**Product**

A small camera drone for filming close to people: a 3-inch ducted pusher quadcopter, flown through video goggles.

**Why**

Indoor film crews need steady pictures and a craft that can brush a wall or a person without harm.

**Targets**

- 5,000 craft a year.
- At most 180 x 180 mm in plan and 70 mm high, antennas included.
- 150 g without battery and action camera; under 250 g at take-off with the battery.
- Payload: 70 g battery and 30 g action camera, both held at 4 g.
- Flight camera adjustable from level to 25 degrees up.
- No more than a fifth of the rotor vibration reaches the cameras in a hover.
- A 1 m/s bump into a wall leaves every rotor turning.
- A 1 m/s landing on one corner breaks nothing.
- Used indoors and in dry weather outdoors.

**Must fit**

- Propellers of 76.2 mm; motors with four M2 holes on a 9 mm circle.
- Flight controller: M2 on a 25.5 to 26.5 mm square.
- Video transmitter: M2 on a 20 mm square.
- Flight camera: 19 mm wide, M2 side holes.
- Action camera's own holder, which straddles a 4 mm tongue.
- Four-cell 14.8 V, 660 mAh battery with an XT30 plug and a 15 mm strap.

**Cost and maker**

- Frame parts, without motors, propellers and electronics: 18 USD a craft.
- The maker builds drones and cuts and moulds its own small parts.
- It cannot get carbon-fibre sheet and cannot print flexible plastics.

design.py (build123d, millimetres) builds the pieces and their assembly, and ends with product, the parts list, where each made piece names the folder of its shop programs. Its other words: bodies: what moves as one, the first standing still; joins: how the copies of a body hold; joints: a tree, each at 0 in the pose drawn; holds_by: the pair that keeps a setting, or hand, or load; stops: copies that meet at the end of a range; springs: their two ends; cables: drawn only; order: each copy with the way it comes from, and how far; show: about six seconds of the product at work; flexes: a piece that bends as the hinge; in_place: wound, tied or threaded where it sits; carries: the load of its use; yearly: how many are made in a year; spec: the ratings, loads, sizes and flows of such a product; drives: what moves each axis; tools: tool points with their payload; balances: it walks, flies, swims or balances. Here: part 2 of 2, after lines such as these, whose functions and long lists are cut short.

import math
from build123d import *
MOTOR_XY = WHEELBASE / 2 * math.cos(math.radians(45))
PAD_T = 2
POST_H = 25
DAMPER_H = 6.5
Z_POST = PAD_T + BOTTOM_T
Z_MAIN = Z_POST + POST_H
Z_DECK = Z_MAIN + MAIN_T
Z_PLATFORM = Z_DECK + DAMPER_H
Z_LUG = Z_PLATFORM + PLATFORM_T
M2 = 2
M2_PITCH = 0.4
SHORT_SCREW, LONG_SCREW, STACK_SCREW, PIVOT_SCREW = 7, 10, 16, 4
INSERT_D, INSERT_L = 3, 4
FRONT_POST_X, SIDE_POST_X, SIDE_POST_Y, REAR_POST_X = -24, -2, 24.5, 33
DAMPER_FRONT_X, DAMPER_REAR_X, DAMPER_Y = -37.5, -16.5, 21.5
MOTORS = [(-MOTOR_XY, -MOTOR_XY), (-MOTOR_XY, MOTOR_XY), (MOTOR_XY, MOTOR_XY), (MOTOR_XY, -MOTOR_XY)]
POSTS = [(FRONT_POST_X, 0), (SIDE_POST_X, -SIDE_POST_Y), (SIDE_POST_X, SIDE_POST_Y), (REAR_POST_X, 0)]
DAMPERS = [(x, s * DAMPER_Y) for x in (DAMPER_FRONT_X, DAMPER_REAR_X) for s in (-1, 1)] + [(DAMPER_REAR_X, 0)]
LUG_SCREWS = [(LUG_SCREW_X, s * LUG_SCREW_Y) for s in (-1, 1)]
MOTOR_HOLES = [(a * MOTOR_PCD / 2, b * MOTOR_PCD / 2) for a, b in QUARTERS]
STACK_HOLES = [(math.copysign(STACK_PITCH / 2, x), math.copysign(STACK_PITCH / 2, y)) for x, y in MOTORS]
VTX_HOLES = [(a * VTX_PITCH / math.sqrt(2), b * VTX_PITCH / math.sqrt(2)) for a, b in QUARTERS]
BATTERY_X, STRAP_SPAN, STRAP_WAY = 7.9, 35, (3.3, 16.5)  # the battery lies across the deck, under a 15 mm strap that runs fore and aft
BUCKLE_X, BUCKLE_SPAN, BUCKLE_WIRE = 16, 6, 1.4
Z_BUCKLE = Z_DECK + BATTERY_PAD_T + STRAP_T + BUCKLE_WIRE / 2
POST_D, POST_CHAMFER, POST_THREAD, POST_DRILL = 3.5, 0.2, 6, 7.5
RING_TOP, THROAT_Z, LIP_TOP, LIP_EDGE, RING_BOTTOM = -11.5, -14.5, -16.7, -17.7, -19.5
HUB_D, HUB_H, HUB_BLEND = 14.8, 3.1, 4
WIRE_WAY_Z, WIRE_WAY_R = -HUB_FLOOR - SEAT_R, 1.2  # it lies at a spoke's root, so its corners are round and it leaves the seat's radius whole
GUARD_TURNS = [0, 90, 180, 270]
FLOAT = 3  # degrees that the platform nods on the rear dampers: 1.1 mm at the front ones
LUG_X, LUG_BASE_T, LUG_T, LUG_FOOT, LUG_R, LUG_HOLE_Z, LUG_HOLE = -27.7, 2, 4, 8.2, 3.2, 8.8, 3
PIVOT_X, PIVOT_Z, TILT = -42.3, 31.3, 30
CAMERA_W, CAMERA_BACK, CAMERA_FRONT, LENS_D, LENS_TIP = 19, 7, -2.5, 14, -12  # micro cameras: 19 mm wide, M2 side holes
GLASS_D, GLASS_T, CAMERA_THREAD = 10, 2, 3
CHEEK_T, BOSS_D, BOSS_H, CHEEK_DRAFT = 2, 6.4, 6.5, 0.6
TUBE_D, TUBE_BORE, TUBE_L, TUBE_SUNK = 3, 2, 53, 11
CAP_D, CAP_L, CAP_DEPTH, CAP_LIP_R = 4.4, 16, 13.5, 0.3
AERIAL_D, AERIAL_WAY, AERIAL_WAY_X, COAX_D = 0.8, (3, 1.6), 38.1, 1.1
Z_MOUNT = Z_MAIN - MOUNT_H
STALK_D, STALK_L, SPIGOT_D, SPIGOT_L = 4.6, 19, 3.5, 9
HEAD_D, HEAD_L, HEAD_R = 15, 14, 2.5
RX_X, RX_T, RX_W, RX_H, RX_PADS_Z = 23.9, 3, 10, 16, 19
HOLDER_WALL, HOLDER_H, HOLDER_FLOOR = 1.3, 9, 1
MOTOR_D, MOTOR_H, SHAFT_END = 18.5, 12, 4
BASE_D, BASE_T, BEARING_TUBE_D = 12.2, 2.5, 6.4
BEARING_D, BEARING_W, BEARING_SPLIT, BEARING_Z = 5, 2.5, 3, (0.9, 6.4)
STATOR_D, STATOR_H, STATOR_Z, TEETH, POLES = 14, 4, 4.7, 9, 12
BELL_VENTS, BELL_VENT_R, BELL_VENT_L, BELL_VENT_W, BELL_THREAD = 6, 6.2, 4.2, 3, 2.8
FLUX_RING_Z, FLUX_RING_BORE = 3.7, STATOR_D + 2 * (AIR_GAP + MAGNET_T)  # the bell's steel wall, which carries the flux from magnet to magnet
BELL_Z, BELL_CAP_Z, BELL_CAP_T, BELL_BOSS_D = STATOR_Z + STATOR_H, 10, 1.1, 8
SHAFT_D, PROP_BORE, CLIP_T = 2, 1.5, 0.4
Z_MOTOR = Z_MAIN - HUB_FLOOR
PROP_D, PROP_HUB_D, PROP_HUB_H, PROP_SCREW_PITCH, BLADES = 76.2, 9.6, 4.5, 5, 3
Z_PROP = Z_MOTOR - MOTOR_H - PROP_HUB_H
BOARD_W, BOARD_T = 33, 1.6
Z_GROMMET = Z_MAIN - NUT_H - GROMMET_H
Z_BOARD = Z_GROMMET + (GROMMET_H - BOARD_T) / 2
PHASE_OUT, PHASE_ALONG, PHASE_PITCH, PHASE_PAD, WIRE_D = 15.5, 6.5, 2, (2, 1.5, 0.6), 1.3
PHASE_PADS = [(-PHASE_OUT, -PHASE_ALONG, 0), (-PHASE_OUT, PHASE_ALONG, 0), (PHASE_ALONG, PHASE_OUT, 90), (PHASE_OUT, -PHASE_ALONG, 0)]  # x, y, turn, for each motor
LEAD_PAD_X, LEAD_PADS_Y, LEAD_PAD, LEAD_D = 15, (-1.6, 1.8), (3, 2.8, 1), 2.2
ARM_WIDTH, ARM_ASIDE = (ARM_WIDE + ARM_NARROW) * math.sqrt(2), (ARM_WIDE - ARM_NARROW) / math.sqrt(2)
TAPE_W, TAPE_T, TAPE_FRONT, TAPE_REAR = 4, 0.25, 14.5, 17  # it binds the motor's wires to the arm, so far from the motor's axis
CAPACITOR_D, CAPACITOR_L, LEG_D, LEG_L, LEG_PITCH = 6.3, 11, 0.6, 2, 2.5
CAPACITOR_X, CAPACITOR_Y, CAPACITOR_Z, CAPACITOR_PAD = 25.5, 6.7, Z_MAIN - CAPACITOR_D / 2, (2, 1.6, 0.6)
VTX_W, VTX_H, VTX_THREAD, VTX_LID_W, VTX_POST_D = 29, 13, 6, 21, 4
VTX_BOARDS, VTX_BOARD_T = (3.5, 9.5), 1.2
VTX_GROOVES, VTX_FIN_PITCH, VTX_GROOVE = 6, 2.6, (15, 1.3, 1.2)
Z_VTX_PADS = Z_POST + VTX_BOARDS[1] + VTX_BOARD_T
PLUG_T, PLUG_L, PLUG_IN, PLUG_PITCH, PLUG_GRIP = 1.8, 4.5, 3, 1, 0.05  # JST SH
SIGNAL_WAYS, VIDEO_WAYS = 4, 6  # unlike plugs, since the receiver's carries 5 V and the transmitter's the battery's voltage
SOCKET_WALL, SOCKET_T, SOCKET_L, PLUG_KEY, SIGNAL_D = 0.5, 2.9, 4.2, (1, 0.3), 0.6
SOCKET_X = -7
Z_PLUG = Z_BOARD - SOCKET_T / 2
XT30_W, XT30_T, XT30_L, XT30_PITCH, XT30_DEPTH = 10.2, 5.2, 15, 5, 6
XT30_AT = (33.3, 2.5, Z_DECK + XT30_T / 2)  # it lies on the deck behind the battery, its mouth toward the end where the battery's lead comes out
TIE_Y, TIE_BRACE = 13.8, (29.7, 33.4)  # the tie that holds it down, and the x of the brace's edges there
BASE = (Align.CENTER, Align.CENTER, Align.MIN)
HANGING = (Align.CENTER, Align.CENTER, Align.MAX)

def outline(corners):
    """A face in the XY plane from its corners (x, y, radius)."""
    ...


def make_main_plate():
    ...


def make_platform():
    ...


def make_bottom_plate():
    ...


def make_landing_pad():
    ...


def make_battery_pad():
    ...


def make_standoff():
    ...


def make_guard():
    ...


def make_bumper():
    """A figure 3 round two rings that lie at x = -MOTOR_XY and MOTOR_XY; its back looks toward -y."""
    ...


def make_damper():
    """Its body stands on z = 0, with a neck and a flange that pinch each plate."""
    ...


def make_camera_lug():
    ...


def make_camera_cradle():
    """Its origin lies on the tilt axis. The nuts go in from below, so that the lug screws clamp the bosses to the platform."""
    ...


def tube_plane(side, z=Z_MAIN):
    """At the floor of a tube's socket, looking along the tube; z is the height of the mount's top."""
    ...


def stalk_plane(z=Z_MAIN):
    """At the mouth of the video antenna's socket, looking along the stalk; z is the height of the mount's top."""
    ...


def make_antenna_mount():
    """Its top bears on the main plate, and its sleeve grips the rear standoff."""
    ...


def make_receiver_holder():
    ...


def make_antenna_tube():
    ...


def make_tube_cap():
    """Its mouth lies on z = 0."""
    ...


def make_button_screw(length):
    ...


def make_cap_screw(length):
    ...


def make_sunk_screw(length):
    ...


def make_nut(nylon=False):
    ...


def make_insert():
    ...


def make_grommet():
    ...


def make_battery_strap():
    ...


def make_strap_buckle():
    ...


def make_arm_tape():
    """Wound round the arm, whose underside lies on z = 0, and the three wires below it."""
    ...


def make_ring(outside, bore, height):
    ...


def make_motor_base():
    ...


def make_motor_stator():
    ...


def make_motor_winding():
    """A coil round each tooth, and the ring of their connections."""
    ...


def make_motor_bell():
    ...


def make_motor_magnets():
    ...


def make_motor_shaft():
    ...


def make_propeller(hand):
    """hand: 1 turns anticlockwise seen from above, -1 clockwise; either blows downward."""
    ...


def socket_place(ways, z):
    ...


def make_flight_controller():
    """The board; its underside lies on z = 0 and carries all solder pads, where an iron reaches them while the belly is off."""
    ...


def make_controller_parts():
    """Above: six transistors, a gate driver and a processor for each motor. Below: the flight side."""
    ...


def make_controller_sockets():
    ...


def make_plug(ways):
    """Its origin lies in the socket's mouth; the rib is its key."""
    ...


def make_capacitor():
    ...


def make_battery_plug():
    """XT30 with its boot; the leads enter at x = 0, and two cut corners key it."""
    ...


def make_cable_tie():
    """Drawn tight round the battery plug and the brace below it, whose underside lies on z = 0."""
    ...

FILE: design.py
def make_transmitter_boards():
    with BuildPart() as boards:
        with BuildSketch(*[Plane.XY.offset(z) for z in VTX_BOARDS]):
            RectangleRounded(VTX_W, VTX_W, 3, rotation=45)
            with Locations(VTX_HOLES):
                Circle(VTX_POST_D / 2, mode=Mode.SUBTRACT)
        extrude(amount=VTX_BOARD_T)
    return boards.part


def make_transmitter_shell():
    """Three cooling shells on four posts, with the boards between them; the finned lid leaves the solder pads free."""
    with BuildPart() as shell:
        with BuildSketch():
            RectangleRounded(VTX_W - 1, VTX_W - 1, 2.8, rotation=45)
        extrude(amount=VTX_H)
        with BuildSketch(Plane.XY.offset(VTX_BOARDS[1])):
            Rectangle(2 * VTX_W, 2 * VTX_W)
            Rectangle(VTX_LID_W, VTX_LID_W, mode=Mode.SUBTRACT)
            for end in VTX_HOLES[:2]:
                SlotCenterPoint((0, 0), end, VTX_POST_D, mode=Mode.SUBTRACT)
        extrude(amount=VTX_H, mode=Mode.SUBTRACT)
        add(make_transmitter_boards(), mode=Mode.SUBTRACT)
        with Locations((0, 0, VTX_H)):
            with GridLocations(0, VTX_FIN_PITCH, 1, VTX_GROOVES):
                Box(*VTX_GROOVE, align=HANGING, mode=Mode.SUBTRACT)
        with Locations(VTX_HOLES):
            Hole(M2 / 2, VTX_THREAD)
    return shell.part


def make_video_antenna():
    """A round head on a stalk, whose shoulder lies on z = 0."""
    top = STALK_L + HEAD_L
    with BuildPart() as antenna:
        with BuildSketch(Plane.XZ):
            add(outline([(0, -SPIGOT_L, 0), (SPIGOT_D / 2, -SPIGOT_L, 0.5), (SPIGOT_D / 2, 0, 0), (STALK_D / 2, 0, 0), (STALK_D / 2, STALK_L, 1.5),
                         (HEAD_D / 2, STALK_L, HEAD_R), (HEAD_D / 2, top, HEAD_R), (0, top, 0)]))
        revolve(axis=Axis.Z)
    return antenna.part


def make_receiver():
    with BuildPart() as receiver:
        Box(RX_T, RX_W, RX_H, align=BASE)
        chamfer(receiver.edges().group_by(Axis.Z)[0], 0.3)
    return receiver.part


def make_flight_camera():
    """Its origin lies on the tilt axis; it looks toward -x."""
    with BuildPart() as camera:
        with BuildSketch(Plane.YZ.offset(CAMERA_FRONT)):
            RectangleRounded(CAMERA_W, CAMERA_W, 2.5)
        extrude(amount=CAMERA_BACK - CAMERA_FRONT)
        chamfer(camera.faces().sort_by(Axis.X)[-1].edges(), 1.2)
        with BuildSketch(Plane.XY):
            Polygon((CAMERA_FRONT, 0), (CAMERA_FRONT, 9), (-5.5, 6), (-7.5, 6), (-7.5, LENS_D / 2), (LENS_TIP + 0.5, LENS_D / 2),
                    (LENS_TIP, LENS_D / 2 - 0.5), (LENS_TIP, GLASS_D / 2), (LENS_TIP + GLASS_T, GLASS_D / 2), (LENS_TIP + GLASS_T, 0), align=None)
        revolve(axis=Axis.X)
        for side in (-1, 1):
            with Locations(Location((0, side * CAMERA_W / 2, 0), (90, 0, 0))):
                Hole(M2 / 2, CAMERA_THREAD)
    return camera.part


def make_camera_lens():
    with BuildPart() as lens:
        with BuildSketch(Plane.XY):
            with BuildLine():
                Polyline((LENS_TIP, 0), (LENS_TIP + GLASS_T, 0), (LENS_TIP + GLASS_T, GLASS_D / 2), (LENS_TIP + 1, GLASS_D / 2))
                TangentArc((LENS_TIP, 0), (LENS_TIP + 1, GLASS_D / 2), tangent=(0, 1))
            make_face()
        revolve(axis=Axis.X)
    return lens.part


def on_arm(x, y, reach, aside=ARM_ASIDE):
    """Under the arm of the motor at x, y, so far from its axis, looking along the arm; aside is toward the arm's wider edge."""
    inward = Vector(-x, -y).normalized()
    wider = Vector(-1, math.copysign(1, x * y)).normalized()
    return Plane(Vector(x, y, Z_MAIN) + inward * reach + wider * aside, x_dir=inward, z_dir=(0, 0, 1))


if __name__ == "__main__":
    DOWN = Rot(180, 0, 0)
    guard, bumper, damper, standoff = make_guard(), make_bumper(), make_damper(), make_standoff()
    tube, cap, grommet, insert = make_antenna_tube(), make_tube_cap(), make_grommet(), make_insert()
    short_screw, long_screw = make_button_screw(SHORT_SCREW), make_button_screw(LONG_SCREW)
    stack_screw, pivot_screw = make_sunk_screw(STACK_SCREW), make_cap_screw(PIVOT_SCREW)
    nut, lock_nut, tape = make_nut(), make_nut(nylon=True), make_arm_tape()
    base, stator, winding = make_motor_base(), make_motor_stator(), make_motor_winding()
    bell, magnets, shaft = make_motor_bell(), make_motor_magnets(), make_motor_shaft()
    outer_ring, inner_ring = make_ring(BEARING_D, BEARING_SPLIT, BEARING_W), make_ring(BEARING_SPLIT, SHAFT_D, BEARING_W)
    clip, flux_ring = make_ring(BEARING_SPLIT, PROP_BORE, CLIP_T), make_ring(MOTOR_D, FLUX_RING_BORE, BELL_Z - FLUX_RING_Z)
    clockwise, anticlockwise = make_propeller(-1), make_propeller(1)
    motors = [Pos(x, y, Z_MOTOR) * DOWN for x, y in MOTORS]
    hubs = [Pos(x, y, Z_PROP) for x, y in MOTORS]
    pivot, board = Pos(PIVOT_X, 0, PIVOT_Z), Pos(0, 0, Z_BOARD)
    assembly = Compound(children=[
        Pos(0, 0, Z_MAIN) * make_main_plate(),  # Main plate-1
        Pos(0, 0, Z_PLATFORM) * make_platform(),  # Platform-1
        Pos(0, 0, PAD_T) * make_bottom_plate(),  # Bottom plate-1
        Pos(0, 0, 0) * make_landing_pad(),  # Landing pad-1
        Pos(0, 0, Z_DECK) * make_battery_pad(),  # Battery pad-1
        Pos(0, 0, 0) * make_battery_strap(),  # Battery strap-1
        Pos(BUCKLE_X, 0, Z_BUCKLE) * make_strap_buckle(),  # Strap buckle-1
        *[Pos(x, y, Z_POST) * standoff for x, y in POSTS],  # Standoff
        *[Pos(x, y, Z_MAIN) * Rot(0, 0, turn) * guard for (x, y), turn in zip(MOTORS, GUARD_TURNS)],  # Guard
        *[Rot(0, 0, turn) * Pos(0, -MOTOR_XY, Z_MAIN + LIP_TOP) * bumper for turn in (0, 180)],  # Bumper
        *[Pos(x, y, Z_DECK) * damper for x, y in DAMPERS],  # Damper
        Pos(0, 0, Z_LUG) * make_camera_lug(),  # Camera lug-1
        pivot * make_camera_cradle(),  # Camera cradle-1
        Pos(0, 0, Z_MOUNT) * make_antenna_mount(),  # Antenna mount-1
        Pos(0, 0, Z_POST) * make_receiver_holder(),  # Receiver holder-1
        *[tube_plane(side).location * tube for side in (-1, 1)],  # Antenna tube
        *[tube_plane(side).offset(TUBE_L - CAP_DEPTH).location * cap for side in (-1, 1)],  # Tube cap
        *[Pos(x, y, Z_DECK) * short_screw for x, y in POSTS],  # Frame screw
        *[Pos(x, y, PAD_T) * DOWN * short_screw for x, y in POSTS + VTX_HOLES],  # Frame screw
        *[Pos(x + a, y + b, Z_DECK) * short_screw for x, y in MOTORS for a, b in MOTOR_HOLES],  # Motor screw
        *[Pos(x, y, Z_LUG + LUG_BASE_T) * long_screw for x, y in LUG_SCREWS],  # Lug screw
        *[Pos(x, y, Z_PLATFORM - BOSS_H) * DOWN * insert for x, y in LUG_SCREWS],  # Knurled nut
        *[pivot * Rot(side * -90, 0, 0) * Pos(0, 0, CAMERA_W / 2 + CHEEK_T) * pivot_screw for side in (-1, 1)],  # Camera screw
        *[Pos(x, y, Z_DECK) * stack_screw for x, y in STACK_HOLES],  # Stack screw
        *[Pos(x, y, Z_MAIN) * DOWN * nut for x, y in STACK_HOLES],  # Stack nut
        *[Pos(x, y, Z_GROMMET) * grommet for x, y in STACK_HOLES],  # Grommet
        *[Pos(x, y, Z_GROMMET) * DOWN * lock_nut for x, y in STACK_HOLES],  # Lock nut
        *[place * base for place in motors],  # Motor base
        *[place * stator for place in motors],  # Motor stator
        *[place * winding for place in motors],  # Motor winding
        *[place * Pos(0, 0, z) * outer_ring for place in motors for z in BEARING_Z],  # Bearing outer ring
        *[place * Pos(0, 0, z) * inner_ring for place in motors for z in BEARING_Z],  # Bearing inner ring
        *[place * bell for place in motors],  # Motor bell
        *[place * Pos(0, 0, FLUX_RING_Z) * flux_ring for place in motors],  # Motor flux ring
        *[place * magnets for place in motors],  # Motor magnets
        *[place * shaft for place in motors],  # Motor shaft
        *[place * Pos(0, 0, BEARING_Z[0] - CLIP_T) * clip for place in motors],  # Shaft clip
        *[hub * clockwise for hub in hubs[0::2]],  # Propeller CW
        *[hub * anticlockwise for hub in hubs[1::2]],  # Propeller CCW
        *[hub * Pos(s * PROP_SCREW_PITCH / 2, 0) * DOWN * short_screw for hub in hubs for s in (-1, 1)],  # Propeller screw
        board * make_flight_controller(),  # Flight controller-1
        board * make_controller_parts(),  # Controller chips-1
        board * make_controller_sockets(),  # Controller sockets-1
        socket_place(SIGNAL_WAYS, Z_PLUG) * make_plug(SIGNAL_WAYS),  # Signal plug-1
        socket_place(VIDEO_WAYS, Z_PLUG) * make_plug(VIDEO_WAYS),  # Video plug-1
        Pos(CAPACITOR_X, CAPACITOR_Y, CAPACITOR_Z) * Rot(0, 90, 0) * make_capacitor(),  # Capacitor-1
        Pos(XT30_AT) * Rot(0, 0, 90) * make_battery_plug(),  # Battery plug-1
        Pos(0, TIE_Y, Z_MAIN) * make_cable_tie(),  # Cable tie-1
        *[on_arm(x, y, TAPE_FRONT if x < 0 else TAPE_REAR).location * tape for x, y in MOTORS],  # Arm tape
        Pos(0, 0, Z_POST) * make_transmitter_shell(),  # Transmitter shell-1
        Pos(0, 0, Z_POST) * make_transmitter_boards(),  # Transmitter board-1
        stalk_plane().location * make_video_antenna(),  # Video antenna-1
        Pos(RX_X, 0, Z_POST + HOLDER_FLOOR) * make_receiver(),  # Receiver-1
        pivot * make_flight_camera(),  # Flight camera-1
        pivot * make_camera_lens(),  # Camera lens-1
    ])


def copies(name, count, first=1):
    return [f"{name}-{k}" for k in range(first, first + count)]


def thread(male, start, end):
    return {"male": male, "d": M2, "pitch": M2_PITCH, "from": list(start), "to": list(end)}


def button_screw(length):
    return {"bought": f"button head socket screw M2x{length}, with a nylon patch", "material": "steel", "finish": "nickel", "threads": [thread(True, (0, 0, 0), (0, 0, -length))]}


def motor_part(finish, material, grams, **more):
    return {"bought": "brushless outrunner motor 1404 3850 KV 14.8 V, 10 A peak, 9N12P, sensorless", "finish": finish, "material": material, "grams": grams, **more}


def stator_copies(k):
    return [f"Motor base-{k}", f"Motor stator-{k}", f"Motor winding-{k}", *copies("Bearing outer ring", 2, 2 * k - 1)]


def bell_copies(k):
    return [f"Motor bell-{k}", f"Motor flux ring-{k}", f"Motor magnets-{k}", f"Motor shaft-{k}", f"Shaft clip-{k}", *copies("Bearing inner ring", 2, 2 * k - 1)]


def cable(d, colour, *points):
    return {"d": d, "finish": f"{colour} rubber", "through": [["frame", list(at), list(way)] for at, way in points]}


def phase_wire(motor, pad, k):
    """One of a motor's three wires: out through the hub's notch, under the tape, round the board's corner and onto its pad; k is -1, 0 or 1."""
    (x, y), (pad_x, pad_y, turn) = motor, pad
    out, along = Vector(math.copysign(1, x), 0), Vector(0, math.copysign(1, y))
    if turn:
        out, along = along, out
    inward, aside = -(out + along), (out - along).normalized() * k * WIRE_D
    hub = [(on_arm(x, y, reach, 0).origin + aside + Vector(0, 0, WIRE_WAY_Z - WIRE_D / 2 - 0.1), inward) for reach in (BASE_D / 2 - 0.4, HUB_D / 2)]
    arm = [(on_arm(x, y, reach).origin + aside - Vector(0, 0, WIRE_D / 2), inward) for reach in (13.2, 26)]
    corner = out * (21 + k * WIRE_D) + along * (16.5 - k * 0.5) + Vector(0, 0, 25.8)
    end = Vector(pad_x, pad_y, Z_BOARD - PHASE_PAD[2] - WIRE_D / 2) - along * k * PHASE_PITCH
    return cable(WIRE_D, "black", *hub, *arm, (corner, -along - out * 0.1 - Vector(0, 0, 0.55)), (end, -out - along * 0.25))


def battery_lead(y, side, colour):
    """From its pad, up through the left brace window and over the tail to the plug."""
    aside = side * (LEAD_D / 2 + 0.1)
    return cable(LEAD_D, colour, ((LEAD_PAD_X, y, Z_BOARD - LEAD_PAD[2] - LEAD_D / 2), (1, -0.15, 0)), ((23.8 + aside, -7 + aside / 2, 23.2), (0.35, -1, 0.15)),
                 ((26 + aside, -15.5, 29.8), (0.25, 0, 1)), ((30.6 + 1.5 * aside, -8, 36.4), (0.45, 1, 0)), (Vector(XT30_AT) + Vector(side * XT30_PITCH / 2, 0), (0, 1, -0.1)))


def capacitor_lead(side, colour):
    y = CAPACITOR_Y + side * LEG_PITCH / 2
    return cable(WIRE_D, colour, ((CAPACITOR_X - LEG_L, y, CAPACITOR_Z), (-1, 0, -0.4)), ((PHASE_OUT, y, Z_BOARD - CAPACITOR_PAD[2] - WIRE_D / 2), (-1, 0, 0)))


def plug_loop(side, across):
    """A signal wire leaves its plug, and turns back below it."""
    x = SOCKET_X + across
    return [((x, side * PLUG_END, Z_PLUG), (0, side, 0)), ((x, side * (PLUG_END + 2), Z_PLUG - 2), BELOW), ((x, side * PLUG_END, Z_PLUG - 4), (0, -side, 0))]


def receiver_wire(across, colour):
    return cable(SIGNAL_D, colour, *plug_loop(-1, across), ((SOCKET_X + across, -11, RX_PADS_Z), (0, 1, 0)), ((0, -4.5 - across, RX_PADS_Z), (1, 0, 0)),
                 ((RX_X - RX_T / 2, -2 - across, RX_PADS_Z), (1, 0, 0)))


def transmitter_wire(across, colour):
    """From the plug, in a loop over the transmitter's lid and down onto its pad, so that the plug comes out past the side standoff."""
    start, end = SOCKET_X + across, 5.2 - across
    return cable(SIGNAL_D, colour, *plug_loop(1, across), ((start, 11, RX_PADS_Z), (0, -1, 0)), (((start + end) / 2, across - 0.5, RX_PADS_Z), (1, 0, 0)),
                 ((end, 10.5 + across, RX_PADS_Z), (0, 1, 0)), ((end, 13 + across, Z_VTX_PADS + SIGNAL_D / 2), BELOW))


def aerial(side):
    """From the receiver, past the rear standoff and up through the mount, to the tip of its tube."""
    socket = tube_plane(side)
    floor, way = socket.origin, socket.z_dir
    return cable(AERIAL_D, "grey", ((RX_X + RX_T / 2, side * 3.7, RX_PADS_Z), (1, 0, 0)), ((REAR_POST_X, side * 3.7, Z_MOUNT - 0.8), (1, 0, 0)),
                 ((AERIAL_WAY_X - 0.5, floor.Y, Z_MOUNT + 0.3), (1, side * -0.2, 1)), (floor + way * 2, way), (floor + way * (TUBE_L - 1), way))


ROTORS = ["front left rotor", "front right rotor", "rear right rotor", "rear left rotor"]
PROPELLERS = ["Propeller CW-1", "Propeller CCW-1", "Propeller CW-2", "Propeller CCW-2"]
SIGNALS = [((k - 1.5) * PLUG_PITCH, colour) for k, colour in enumerate(("red", "black", "yellow", "white"))]
PLUG_END = BOARD_W / 2 + PLUG_L - PLUG_IN
UP, BELOW = [0, 0, 1], [0, 0, -1]
CARBON = {"material": "phenolic laminate", "finish": "#2a2a2c plastic"}
SOFT = {"material": "TPU", "finish": "black plastic"}
STRAP = "hook-and-loop battery strap, 15 wide, with steel buckle"
CONTROLLER = "flight controller AIO F4, gyro, 4 x 35 A sensorless speed controllers, 5 V 2 A regulator, 2 to 6 cells"
TRANSMITTER = "digital video transmitter 5.8 GHz, 7.4 to 26 V, 6 W, 20 x 20"
CAMERA = "FPV micro camera 19 mm, 1 W"

product = {
    "name": "3-inch ducted pusher quadcopter drone (FPV cinewhoop)",
    "yearly": 5000,
    "pieces": {
        "Main plate": {"folder": "main_plate", **CARBON, "material": "FR4"},  # its weave runs along the arms, which would break at 15 N in phenolic
        "Platform": {"folder": "platform", **CARBON},
        "Bottom plate": {"folder": "bottom_plate", **CARBON},
        "Landing pad": {"folder": "landing_pad", "material": "foam", "finish": "black foam"},
        "Battery pad": {"folder": "battery_pad", "material": "rubber EPDM", "finish": "black rubber"},  # self-adhesive sheet with a diamond grain
        "Standoff": {"folder": "standoff", "material": "aluminium 7075-T6", "finish": "black anodised",
                     "threads": [thread(False, (0, 0, 0), (0, 0, POST_THREAD)), thread(False, (0, 0, POST_H), (0, 0, POST_H - POST_THREAD))]},
        "Guard": {"folder": "guard", "material": "PC", "finish": "#26262a plastic"},
        "Bumper": {"folder": "bumper", "material": "foam", "finish": "black foam"},  # plain EVA
        "Damper": {"folder": "damper", "material": "silicone", "finish": "black rubber"},  # 30 Shore A
        "Camera lug": {"folder": "camera_lug", "material": "PA6-GF30", "finish": "black plastic"},
        "Camera cradle": {"folder": "camera_cradle", **SOFT},
        "Antenna mount": {"folder": "antenna_mount", **SOFT},
        "Receiver holder": {"folder": "receiver_holder", **SOFT},
        "Antenna tube": {"folder": "antenna_tube", "material": "PP", "finish": "black plastic"},
        "Tube cap": {"folder": "tube_cap", "material": "TPE", "finish": "black plastic"},
        "Frame screw": button_screw(SHORT_SCREW),
        "Motor screw": button_screw(SHORT_SCREW),  # tightened to 0.1 N m, which the guard's hub bears
        "Lug screw": button_screw(LONG_SCREW),
        "Propeller screw": button_screw(SHORT_SCREW),
        "Knurled nut": {"bought": f"INSERT M2x{INSERT_L}"},
        "Camera screw": {"bought": f"ISO4762 M2x{PIVOT_SCREW}, with a nylon patch", "finish": "blackened steel"},
        "Stack screw": {"bought": f"ISO10642 M2x{STACK_SCREW}", "finish": "blackened steel"},
        "Stack nut": {"bought": "ISO4032 M2", "finish": "blackened steel"},
        "Lock nut": {"bought": "ISO10511 M2", "finish": "blackened steel"},
        "Grommet": {"bought": "board grommet M2 x 6.5", "material": "silicone", "finish": "black rubber"},
        "Motor base": motor_part("black anodised", "aluminium", 0.9, threads=[thread(False, (x, y, 0), (x, y, BASE_T)) for x, y in MOTOR_HOLES]),
        "Motor stator": motor_part("dark grey paint", "steel", 2),
        "Motor winding": motor_part("copper", "copper", 1.6),
        "Bearing outer ring": motor_part("steel", "steel", 0.14),
        "Bearing inner ring": motor_part("steel", "steel", 0.06),
        "Motor bell": motor_part("#303034 paint", "aluminium", 0.7, threads=[
            thread(False, (s * PROP_SCREW_PITCH / 2, 0, MOTOR_H), (s * PROP_SCREW_PITCH / 2, 0, MOTOR_H - BELL_THREAD)) for s in (-1, 1)]),
        "Motor flux ring": motor_part("#303034 paint", "steel", 1.6),
        "Motor magnets": motor_part("nickel", "steel", 1.4),
        "Motor shaft": motor_part("steel", "steel", 0.38),
        "Shaft clip": motor_part("blackened steel", "steel", 0.02),
        "Propeller CW": {"bought": "propeller 3 inch, three blades, clockwise, T mount", "material": "PC", "finish": "#34343a plastic", "grams": 1.3},
        "Propeller CCW": {"bought": "propeller 3 inch, three blades, anticlockwise, T mount", "material": "PC", "finish": "#34343a plastic", "grams": 1.3},
        "Flight controller": {"bought": CONTROLLER, "material": "FR4", "finish": "#14203c plastic", "grams": 5},
        "Controller chips": {"bought": CONTROLLER, "finish": "black plastic", "grams": 2.5},
        "Controller sockets": {"bought": CONTROLLER, "finish": "grey plastic", "grams": 1.2},
        "Signal plug": {"bought": f"JST SH plug, {SIGNAL_WAYS} ways, 1 A", "material": "PA6", "finish": "white plastic", "grams": 0.1},
        "Video plug": {"bought": f"JST SH plug, {VIDEO_WAYS} ways, 1 A", "material": "PA6", "finish": "white plastic", "grams": 0.1},
        "Capacitor": {"bought": "electrolytic capacitor 220 uF 25 V, low ESR", "finish": "black plastic", "grams": 1},
        "Battery plug": {"bought": "XT30 plug with boot, 20 A, 40 A peak", "material": "PA6", "finish": "black plastic", "inside": "yellow plastic", "grams": 1.5},
        "Cable tie": {"bought": "cable tie 2.5 x 100", "material": "PA6", "finish": "black plastic", "grams": 0.1},
        "Arm tape": {"bought": "self-adhesive cloth tape, 4 wide, two turns", "material": "fabric", "finish": "black fabric", "grams": 0.03},
        "Battery strap": {"bought": STRAP, "material": "fabric", "finish": "black fabric", "grams": 1.6},
        "Strap buckle": {"bought": STRAP, "material": "steel", "finish": "nickel", "grams": 0.6},
        "Transmitter board": {"bought": TRANSMITTER, "material": "FR4", "finish": "#1c3028 plastic", "grams": 8},
        "Transmitter shell": {"bought": TRANSMITTER, "material": "aluminium", "finish": "black anodised", "grams": 11,
                              "threads": [thread(False, (x, y, 0), (x, y, VTX_THREAD)) for x, y in VTX_HOLES]},
        "Video antenna": {"bought": "omnidirectional antenna 5.8 GHz, circularly polarised, on a stalk, with U.FL lead", "finish": "black plastic", "grams": 2.5},
        "Receiver": {"bought": "radio receiver 2.4 GHz, 5 V 0.1 A, two aerials", "finish": "black plastic", "grams": 1.5},
        "Flight camera": {"bought": CAMERA, "material": "ABS", "finish": "black plastic", "grams": 6,  # its side threads are brass bushes
                          "threads": [thread(False, (0, s * CAMERA_W / 2, 0), (0, s * (CAMERA_W / 2 - CAMERA_THREAD), 0)) for s in (-1, 1)]},
        "Camera lens": {"bought": CAMERA, "material": "glass", "finish": "clear", "grams": 0.3},
    },
    "bodies": {
        "frame": ["Main plate-1"],
        "platform": ["Platform-1", "Camera lug-1", "Camera cradle-1", *copies("Lug screw", 2), *copies("Knurled nut", 2)],
        "camera": ["Flight camera-1", "Camera lens-1", *copies("Camera screw", 2)],
        **{name: [*bell_copies(k), PROPELLERS[k - 1], *copies("Propeller screw", 2, 2 * k - 1)] for k, name in enumerate(ROTORS, 1)},
    },
    "joins": [
        *[[damper, "Main plate-1", "snap"] for damper in copies("Damper", 5)],
        ["Damper-5", "Platform-1", "snap"],  # the other four snap into the platform too
        *[[grommet, "Flight controller-1", "snap"] for grommet in copies("Grommet", 4)],
        *[[nut, "Camera cradle-1", "press"] for nut in copies("Knurled nut", 2)],  # melted into a hole 0.3 under the knurl
        *[[f"Bumper-{b}", f"Guard-{g}", "glue"] for b, g in ((1, 1), (1, 4), (2, 2), (2, 3))],  # water-based contact adhesive, on the ring's wall and lip
        ["Landing pad-1", "Bottom plate-1", "glue"], ["Battery pad-1", "Main plate-1", "glue"], ["Battery strap-1", "Main plate-1", "tie"],
        ["Cable tie-1", "Main plate-1", "tie"], ["Cable tie-1", "Battery plug-1", "tie"],
        *[[tape, "Main plate-1", "glue"] for tape in copies("Arm tape", 4)],
        ["Antenna mount-1", "Standoff-4", "press"], ["Receiver holder-1", "Standoff-4", "press"],
        ["Receiver-1", "Receiver holder-1", "press"], ["Video antenna-1", "Antenna mount-1", "press"], ["Capacitor-1", "Antenna mount-1", "snap"],
        *[[f"Antenna tube-{k}", other, "press"] for k in (1, 2) for other in ("Antenna mount-1", f"Tube cap-{k}")],
        *[[plug, "Controller sockets-1", "press"] for plug in ("Signal plug-1", "Video plug-1")],
        *[[part, "Flight controller-1", "solder"] for part in ("Controller chips-1", "Controller sockets-1")],
    ],
    "joints": [
        *[{"name": name, "type": "hinge", "on": "frame", "moves": name, "at": [x, y, Z_MOTOR - STATOR_Z], "axis": UP if k % 2 else BELOW}
          for k, (name, (x, y)) in enumerate(zip(ROTORS, MOTORS))],
        {"name": "platform float", "type": "hinge", "on": "frame", "moves": "platform", "at": [DAMPER_REAR_X, 0, Z_DECK + DAMPER_H / 2], "axis": [0, 1, 0],
         "range": [-FLOAT, FLOAT], "flexes": "Damper-5"},
        {"name": "camera tilt", "type": "hinge", "on": "platform", "moves": "camera", "at": [PIVOT_X, 0, PIVOT_Z], "axis": [0, 1, 0],
         "range": [0, TILT], "holds_by": ["Flight camera-1", "Camera cradle-1"]},  # the side screws set the friction; a ball-end key reaches them from the front
    ],
    "stops": [{"joint": "camera tilt", "at": end, "between": ["Flight camera-1", "Camera cradle-1"]} for end in (0, TILT)],
    "springs": [{"copy": f"Damper-{k}", "from": ["frame", [x, y, Z_DECK]], "to": ["platform", [x, y, Z_PLATFORM]]} for k, (x, y) in enumerate(DAMPERS[:4], 1)],
    # 3850 rpm/V gives 2.5 mN m an ampere: 6 A lasting in the propeller's draught, 10 A peak; 2.3 A to hover, 7.6 A at 40,000 rpm
    "drives": [{"joint": name, "by": [f"Motor stator-{k}", f"Motor bell-{k}"], "rated": 0.015, "peak": 0.024, "speed": 240000, "brake": False}
               for k, name in enumerate(ROTORS, 1)],
    "tools": [{"on": "Camera lug-1", "at": [LUG_X, 0, Z_LUG + LUG_HOLE_Z], "payload_kg": 0.03},  # action camera, with its holder, which tilts 0 to 35 degrees on the lug
              {"on": "Main plate-1", "at": [BATTERY_X, 0, Z_DECK], "payload_kg": 0.07}],  # battery, on the pad and under the strap
    "carries": [{"on": ["Camera lug-1"], "newtons": 1.2}, {"on": ["Main plate-1"], "newtons": 2.8}],  # both at 4 g, under full thrust
    "balances": True,

    # Battery rail: four lithium cells, 14.8 V (16.8 V full), by the XT30 plug and two 18 AWG leads to the controller's pads; two short wires go on to the capacitor.
    # It gives 10 A to hover and 31 A in a burst at full thrust, within the plug's 20 A lasting and 40 A peak; the 660 mAh cells give 31 A for little over a minute.
    # Motors: each has its own 35 A speed controller on that board and three 24 AWG wires, 10 A peak. They brake electrically; back EMF gives the angle.
    # Video: the transmitter takes 0.4 A of the battery rail and a serial line by the video plug; it feeds the camera by one coaxial bundle, its antenna by another.
    # The video plug's ways, from the nose: battery, ground, transmit, receive and two empty ones. The signal plug's: 5 V, ground, transmit, receive.
    # 5 V rail: the controller's regulator, 2 A, for the processor, the gyro and, by the signal plug, the receiver (0.1 A, serial line, two aerials).
    # Stop: the radio's arming switch and the failsafe cut all four drives; pulling the XT30 plug isolates the craft. There is no button on board.
    # Protection: no fuse, as on all such craft; the controller measures current and voltage, and warns the pilot before the cells run down.
    "cables": [
        *[phase_wire(motor, pad, k) for motor, pad in zip(MOTORS, PHASE_PADS) for k in (-1, 0, 1)],
        *[battery_lead(y, side, colour) for y, side, colour in zip(LEAD_PADS_Y, (-1, 1), ("black", "red"))],
        capacitor_lead(-1, "red"), capacitor_lead(1, "black"),
        *[wire(across, colour) for wire in (receiver_wire, transmitter_wire) for across, colour in SIGNALS],
        *[aerial(side) for side in (-1, 1)],
        # The antenna's and the camera's leads each lie in a loop on the transmitter's lid, so that the belly comes down 25 mm with both plugged in.
        cable(COAX_D, "black", ((13.7, -4.5, Z_VTX_PADS), (0, 0, 1)), ((9.6, -4.5, 17.8), (-1, 0, 0)), ((1.5, 1.5, 17.8), (0, 1, 0)), ((8, 7.5, 17.8), (1, 0, 0)),
              ((RX_X, 7, 18.6), (1, -0.1, 0)), ((REAR_POST_X, 4.8, 18.2), (1, -0.45, -0.1)), ((38.5, 1, 17.4), (1, -0.5, 0)), (stalk_plane().offset(-SPIGOT_L).origin, stalk_plane().z_dir)),
        {"d": 1.3, "finish": "black rubber", "through": [  # with slack for tilt and float
            ["camera", [PIVOT_X + CAMERA_BACK, 4, PIVOT_Z - 7.6], [1, 0.2, -0.1]], ["frame", [FRONT_POST_X - 2, 6.5, 21], [1, 0, -0.3]],
            ["frame", [-8, 7, 17.9], [1, 0, 0]], ["frame", [-3, 1.5, 17.9], [0, -1, 0]], ["frame", [-9.4, -4, 17.9], [-1, 0, 0]], ["frame", [-13.7, -4.5, Z_VTX_PADS], [0, 0, -1]]]},
    ],
    "order": [
        {"put": ["Main plate-1"]},
        {"put": copies("Stack screw", 4), "from": UP, "travel": 20},
        {"put": copies("Stack nut", 4), "from": BELOW, "travel": 15},
        {"put": ["Battery pad-1"], "from": UP, "travel": 5},
        {"put": ["Battery strap-1", "Strap buckle-1"], "in_place": "threaded"},
        {"group": "controller", "steps": [
            {"put": ["Flight controller-1", "Controller chips-1", "Controller sockets-1"]},
            {"put": copies("Grommet", 4), "from": UP, "travel": 8},
        ]},
        {"put": ["@controller"], "from": BELOW, "travel": 20},
        {"put": copies("Lock nut", 4), "from": BELOW, "travel": 8},
        {"put": copies("Standoff", 4), "from": BELOW, "travel": 20},
        {"put": copies("Frame screw", 4), "from": UP, "travel": 10},
        {"put": ["Battery plug-1"], "from": UP, "travel": 10},
        {"put": ["Cable tie-1"], "in_place": "tied"},
        {"group": "tail", "steps": [{"put": ["Antenna mount-1"]}, {"put": ["Capacitor-1"], "from": UP, "travel": 8}]},
        {"put": ["@tail"], "from": BELOW, "travel": 30},
        {"put": copies("Guard", 4), "from": BELOW, "travel": 30},
        *[step for k in range(1, 5) for step in (
            {"put": stator_copies(k) + bell_copies(k), "from": BELOW, "travel": 25},
            {"put": copies("Motor screw", 4, 4 * k - 3), "from": UP, "travel": 10})],
        {"put": copies("Arm tape", 4), "in_place": "wound"},  # then, with the craft on its back, all sixteen wires are soldered to the open pads
        {"group": "receiver", "steps": [{"put": ["Receiver holder-1"]}, {"put": ["Receiver-1"], "from": UP, "travel": 15}]},
        {"put": ["@receiver"], "from": BELOW, "travel": 25},  # its aerials go up through the mount
        {"put": ["Video antenna-1"], "from": list(stalk_plane().z_dir), "travel": 12},  # lead first
        {"put": copies("Bumper", 2), "from": UP, "travel": 35},
        {"put": copies("Damper", 5), "from": UP, "travel": 10},
        {"group": "nose", "steps": [
            {"put": ["Camera cradle-1"]},
            {"put": copies("Knurled nut", 2), "from": BELOW, "travel": 12},
            {"put": ["Platform-1"], "from": UP, "travel": 10},
            {"put": ["Camera lug-1"], "from": UP, "travel": 10},
            {"put": copies("Lug screw", 2), "from": UP, "travel": 12},
            {"put": ["Flight camera-1", "Camera lens-1"], "from": [-1, 0, 0], "travel": 20},
            {"put": ["Camera screw-1"], "from": [0, -1, 0], "travel": 6},
            {"put": ["Camera screw-2"], "from": [0, 1, 0], "travel": 6},
        ]},
        {"put": ["@nose"], "from": UP, "travel": 25},  # each damper's flange is folded and drawn up through its hole in turn
        {"group": "belly", "steps": [
            {"put": ["Bottom plate-1"]},
            {"put": ["Transmitter shell-1", "Transmitter board-1"], "from": UP, "travel": 10},
            {"put": copies("Frame screw", 4, 9), "from": BELOW, "travel": 10},
        ]},
        {"put": ["@belly"], "from": BELOW, "travel": 20},  # the antenna's and the camera's leads are plugged into it first
        {"put": copies("Frame screw", 4, 5), "from": BELOW, "travel": 10},
        {"put": ["Signal plug-1"], "path": [[0, -18, 0], [0, 0, 35]]},
        {"put": ["Video plug-1"], "path": [[0, 3.5, 0], [-2, 0, 0], [0, 14.5, 0], [0, 0, 35]]},  # round the side standoff
        {"put": ["Landing pad-1"], "from": BELOW, "travel": 5},
        *[{"put": [f"{name}-{k}"], "from": list(tube_plane(side).z_dir), "travel": 15} for name in ("Antenna tube", "Tube cap") for k, side in ((1, -1), (2, 1))],
        {"put": PROPELLERS, "from": BELOW, "travel": 15},
        {"put": copies("Propeller screw", 8), "from": BELOW, "travel": 10},
    ],
    "show": [
        {"move": {"camera tilt": TILT}, "seconds": 1},
        {"move": {"camera tilt": 15, **{name: 360 for name in ROTORS}}, "seconds": 1},
        {"move": {"platform float": -FLOAT, **{name: 1800 for name in ROTORS}}, "seconds": 1.5, "steady": True},
        {"move": {"platform float": FLOAT, **{name: 3600 for name in ROTORS}}, "seconds": 1.5, "steady": True},
        {"move": {"platform float": 0, **{name: 4320 for name in ROTORS}}, "seconds": 1},
    ],
    "spec": {"size": [180, 180, None], "grams": 150, "volts": 14.8},  # the built craft without battery and action camera
}
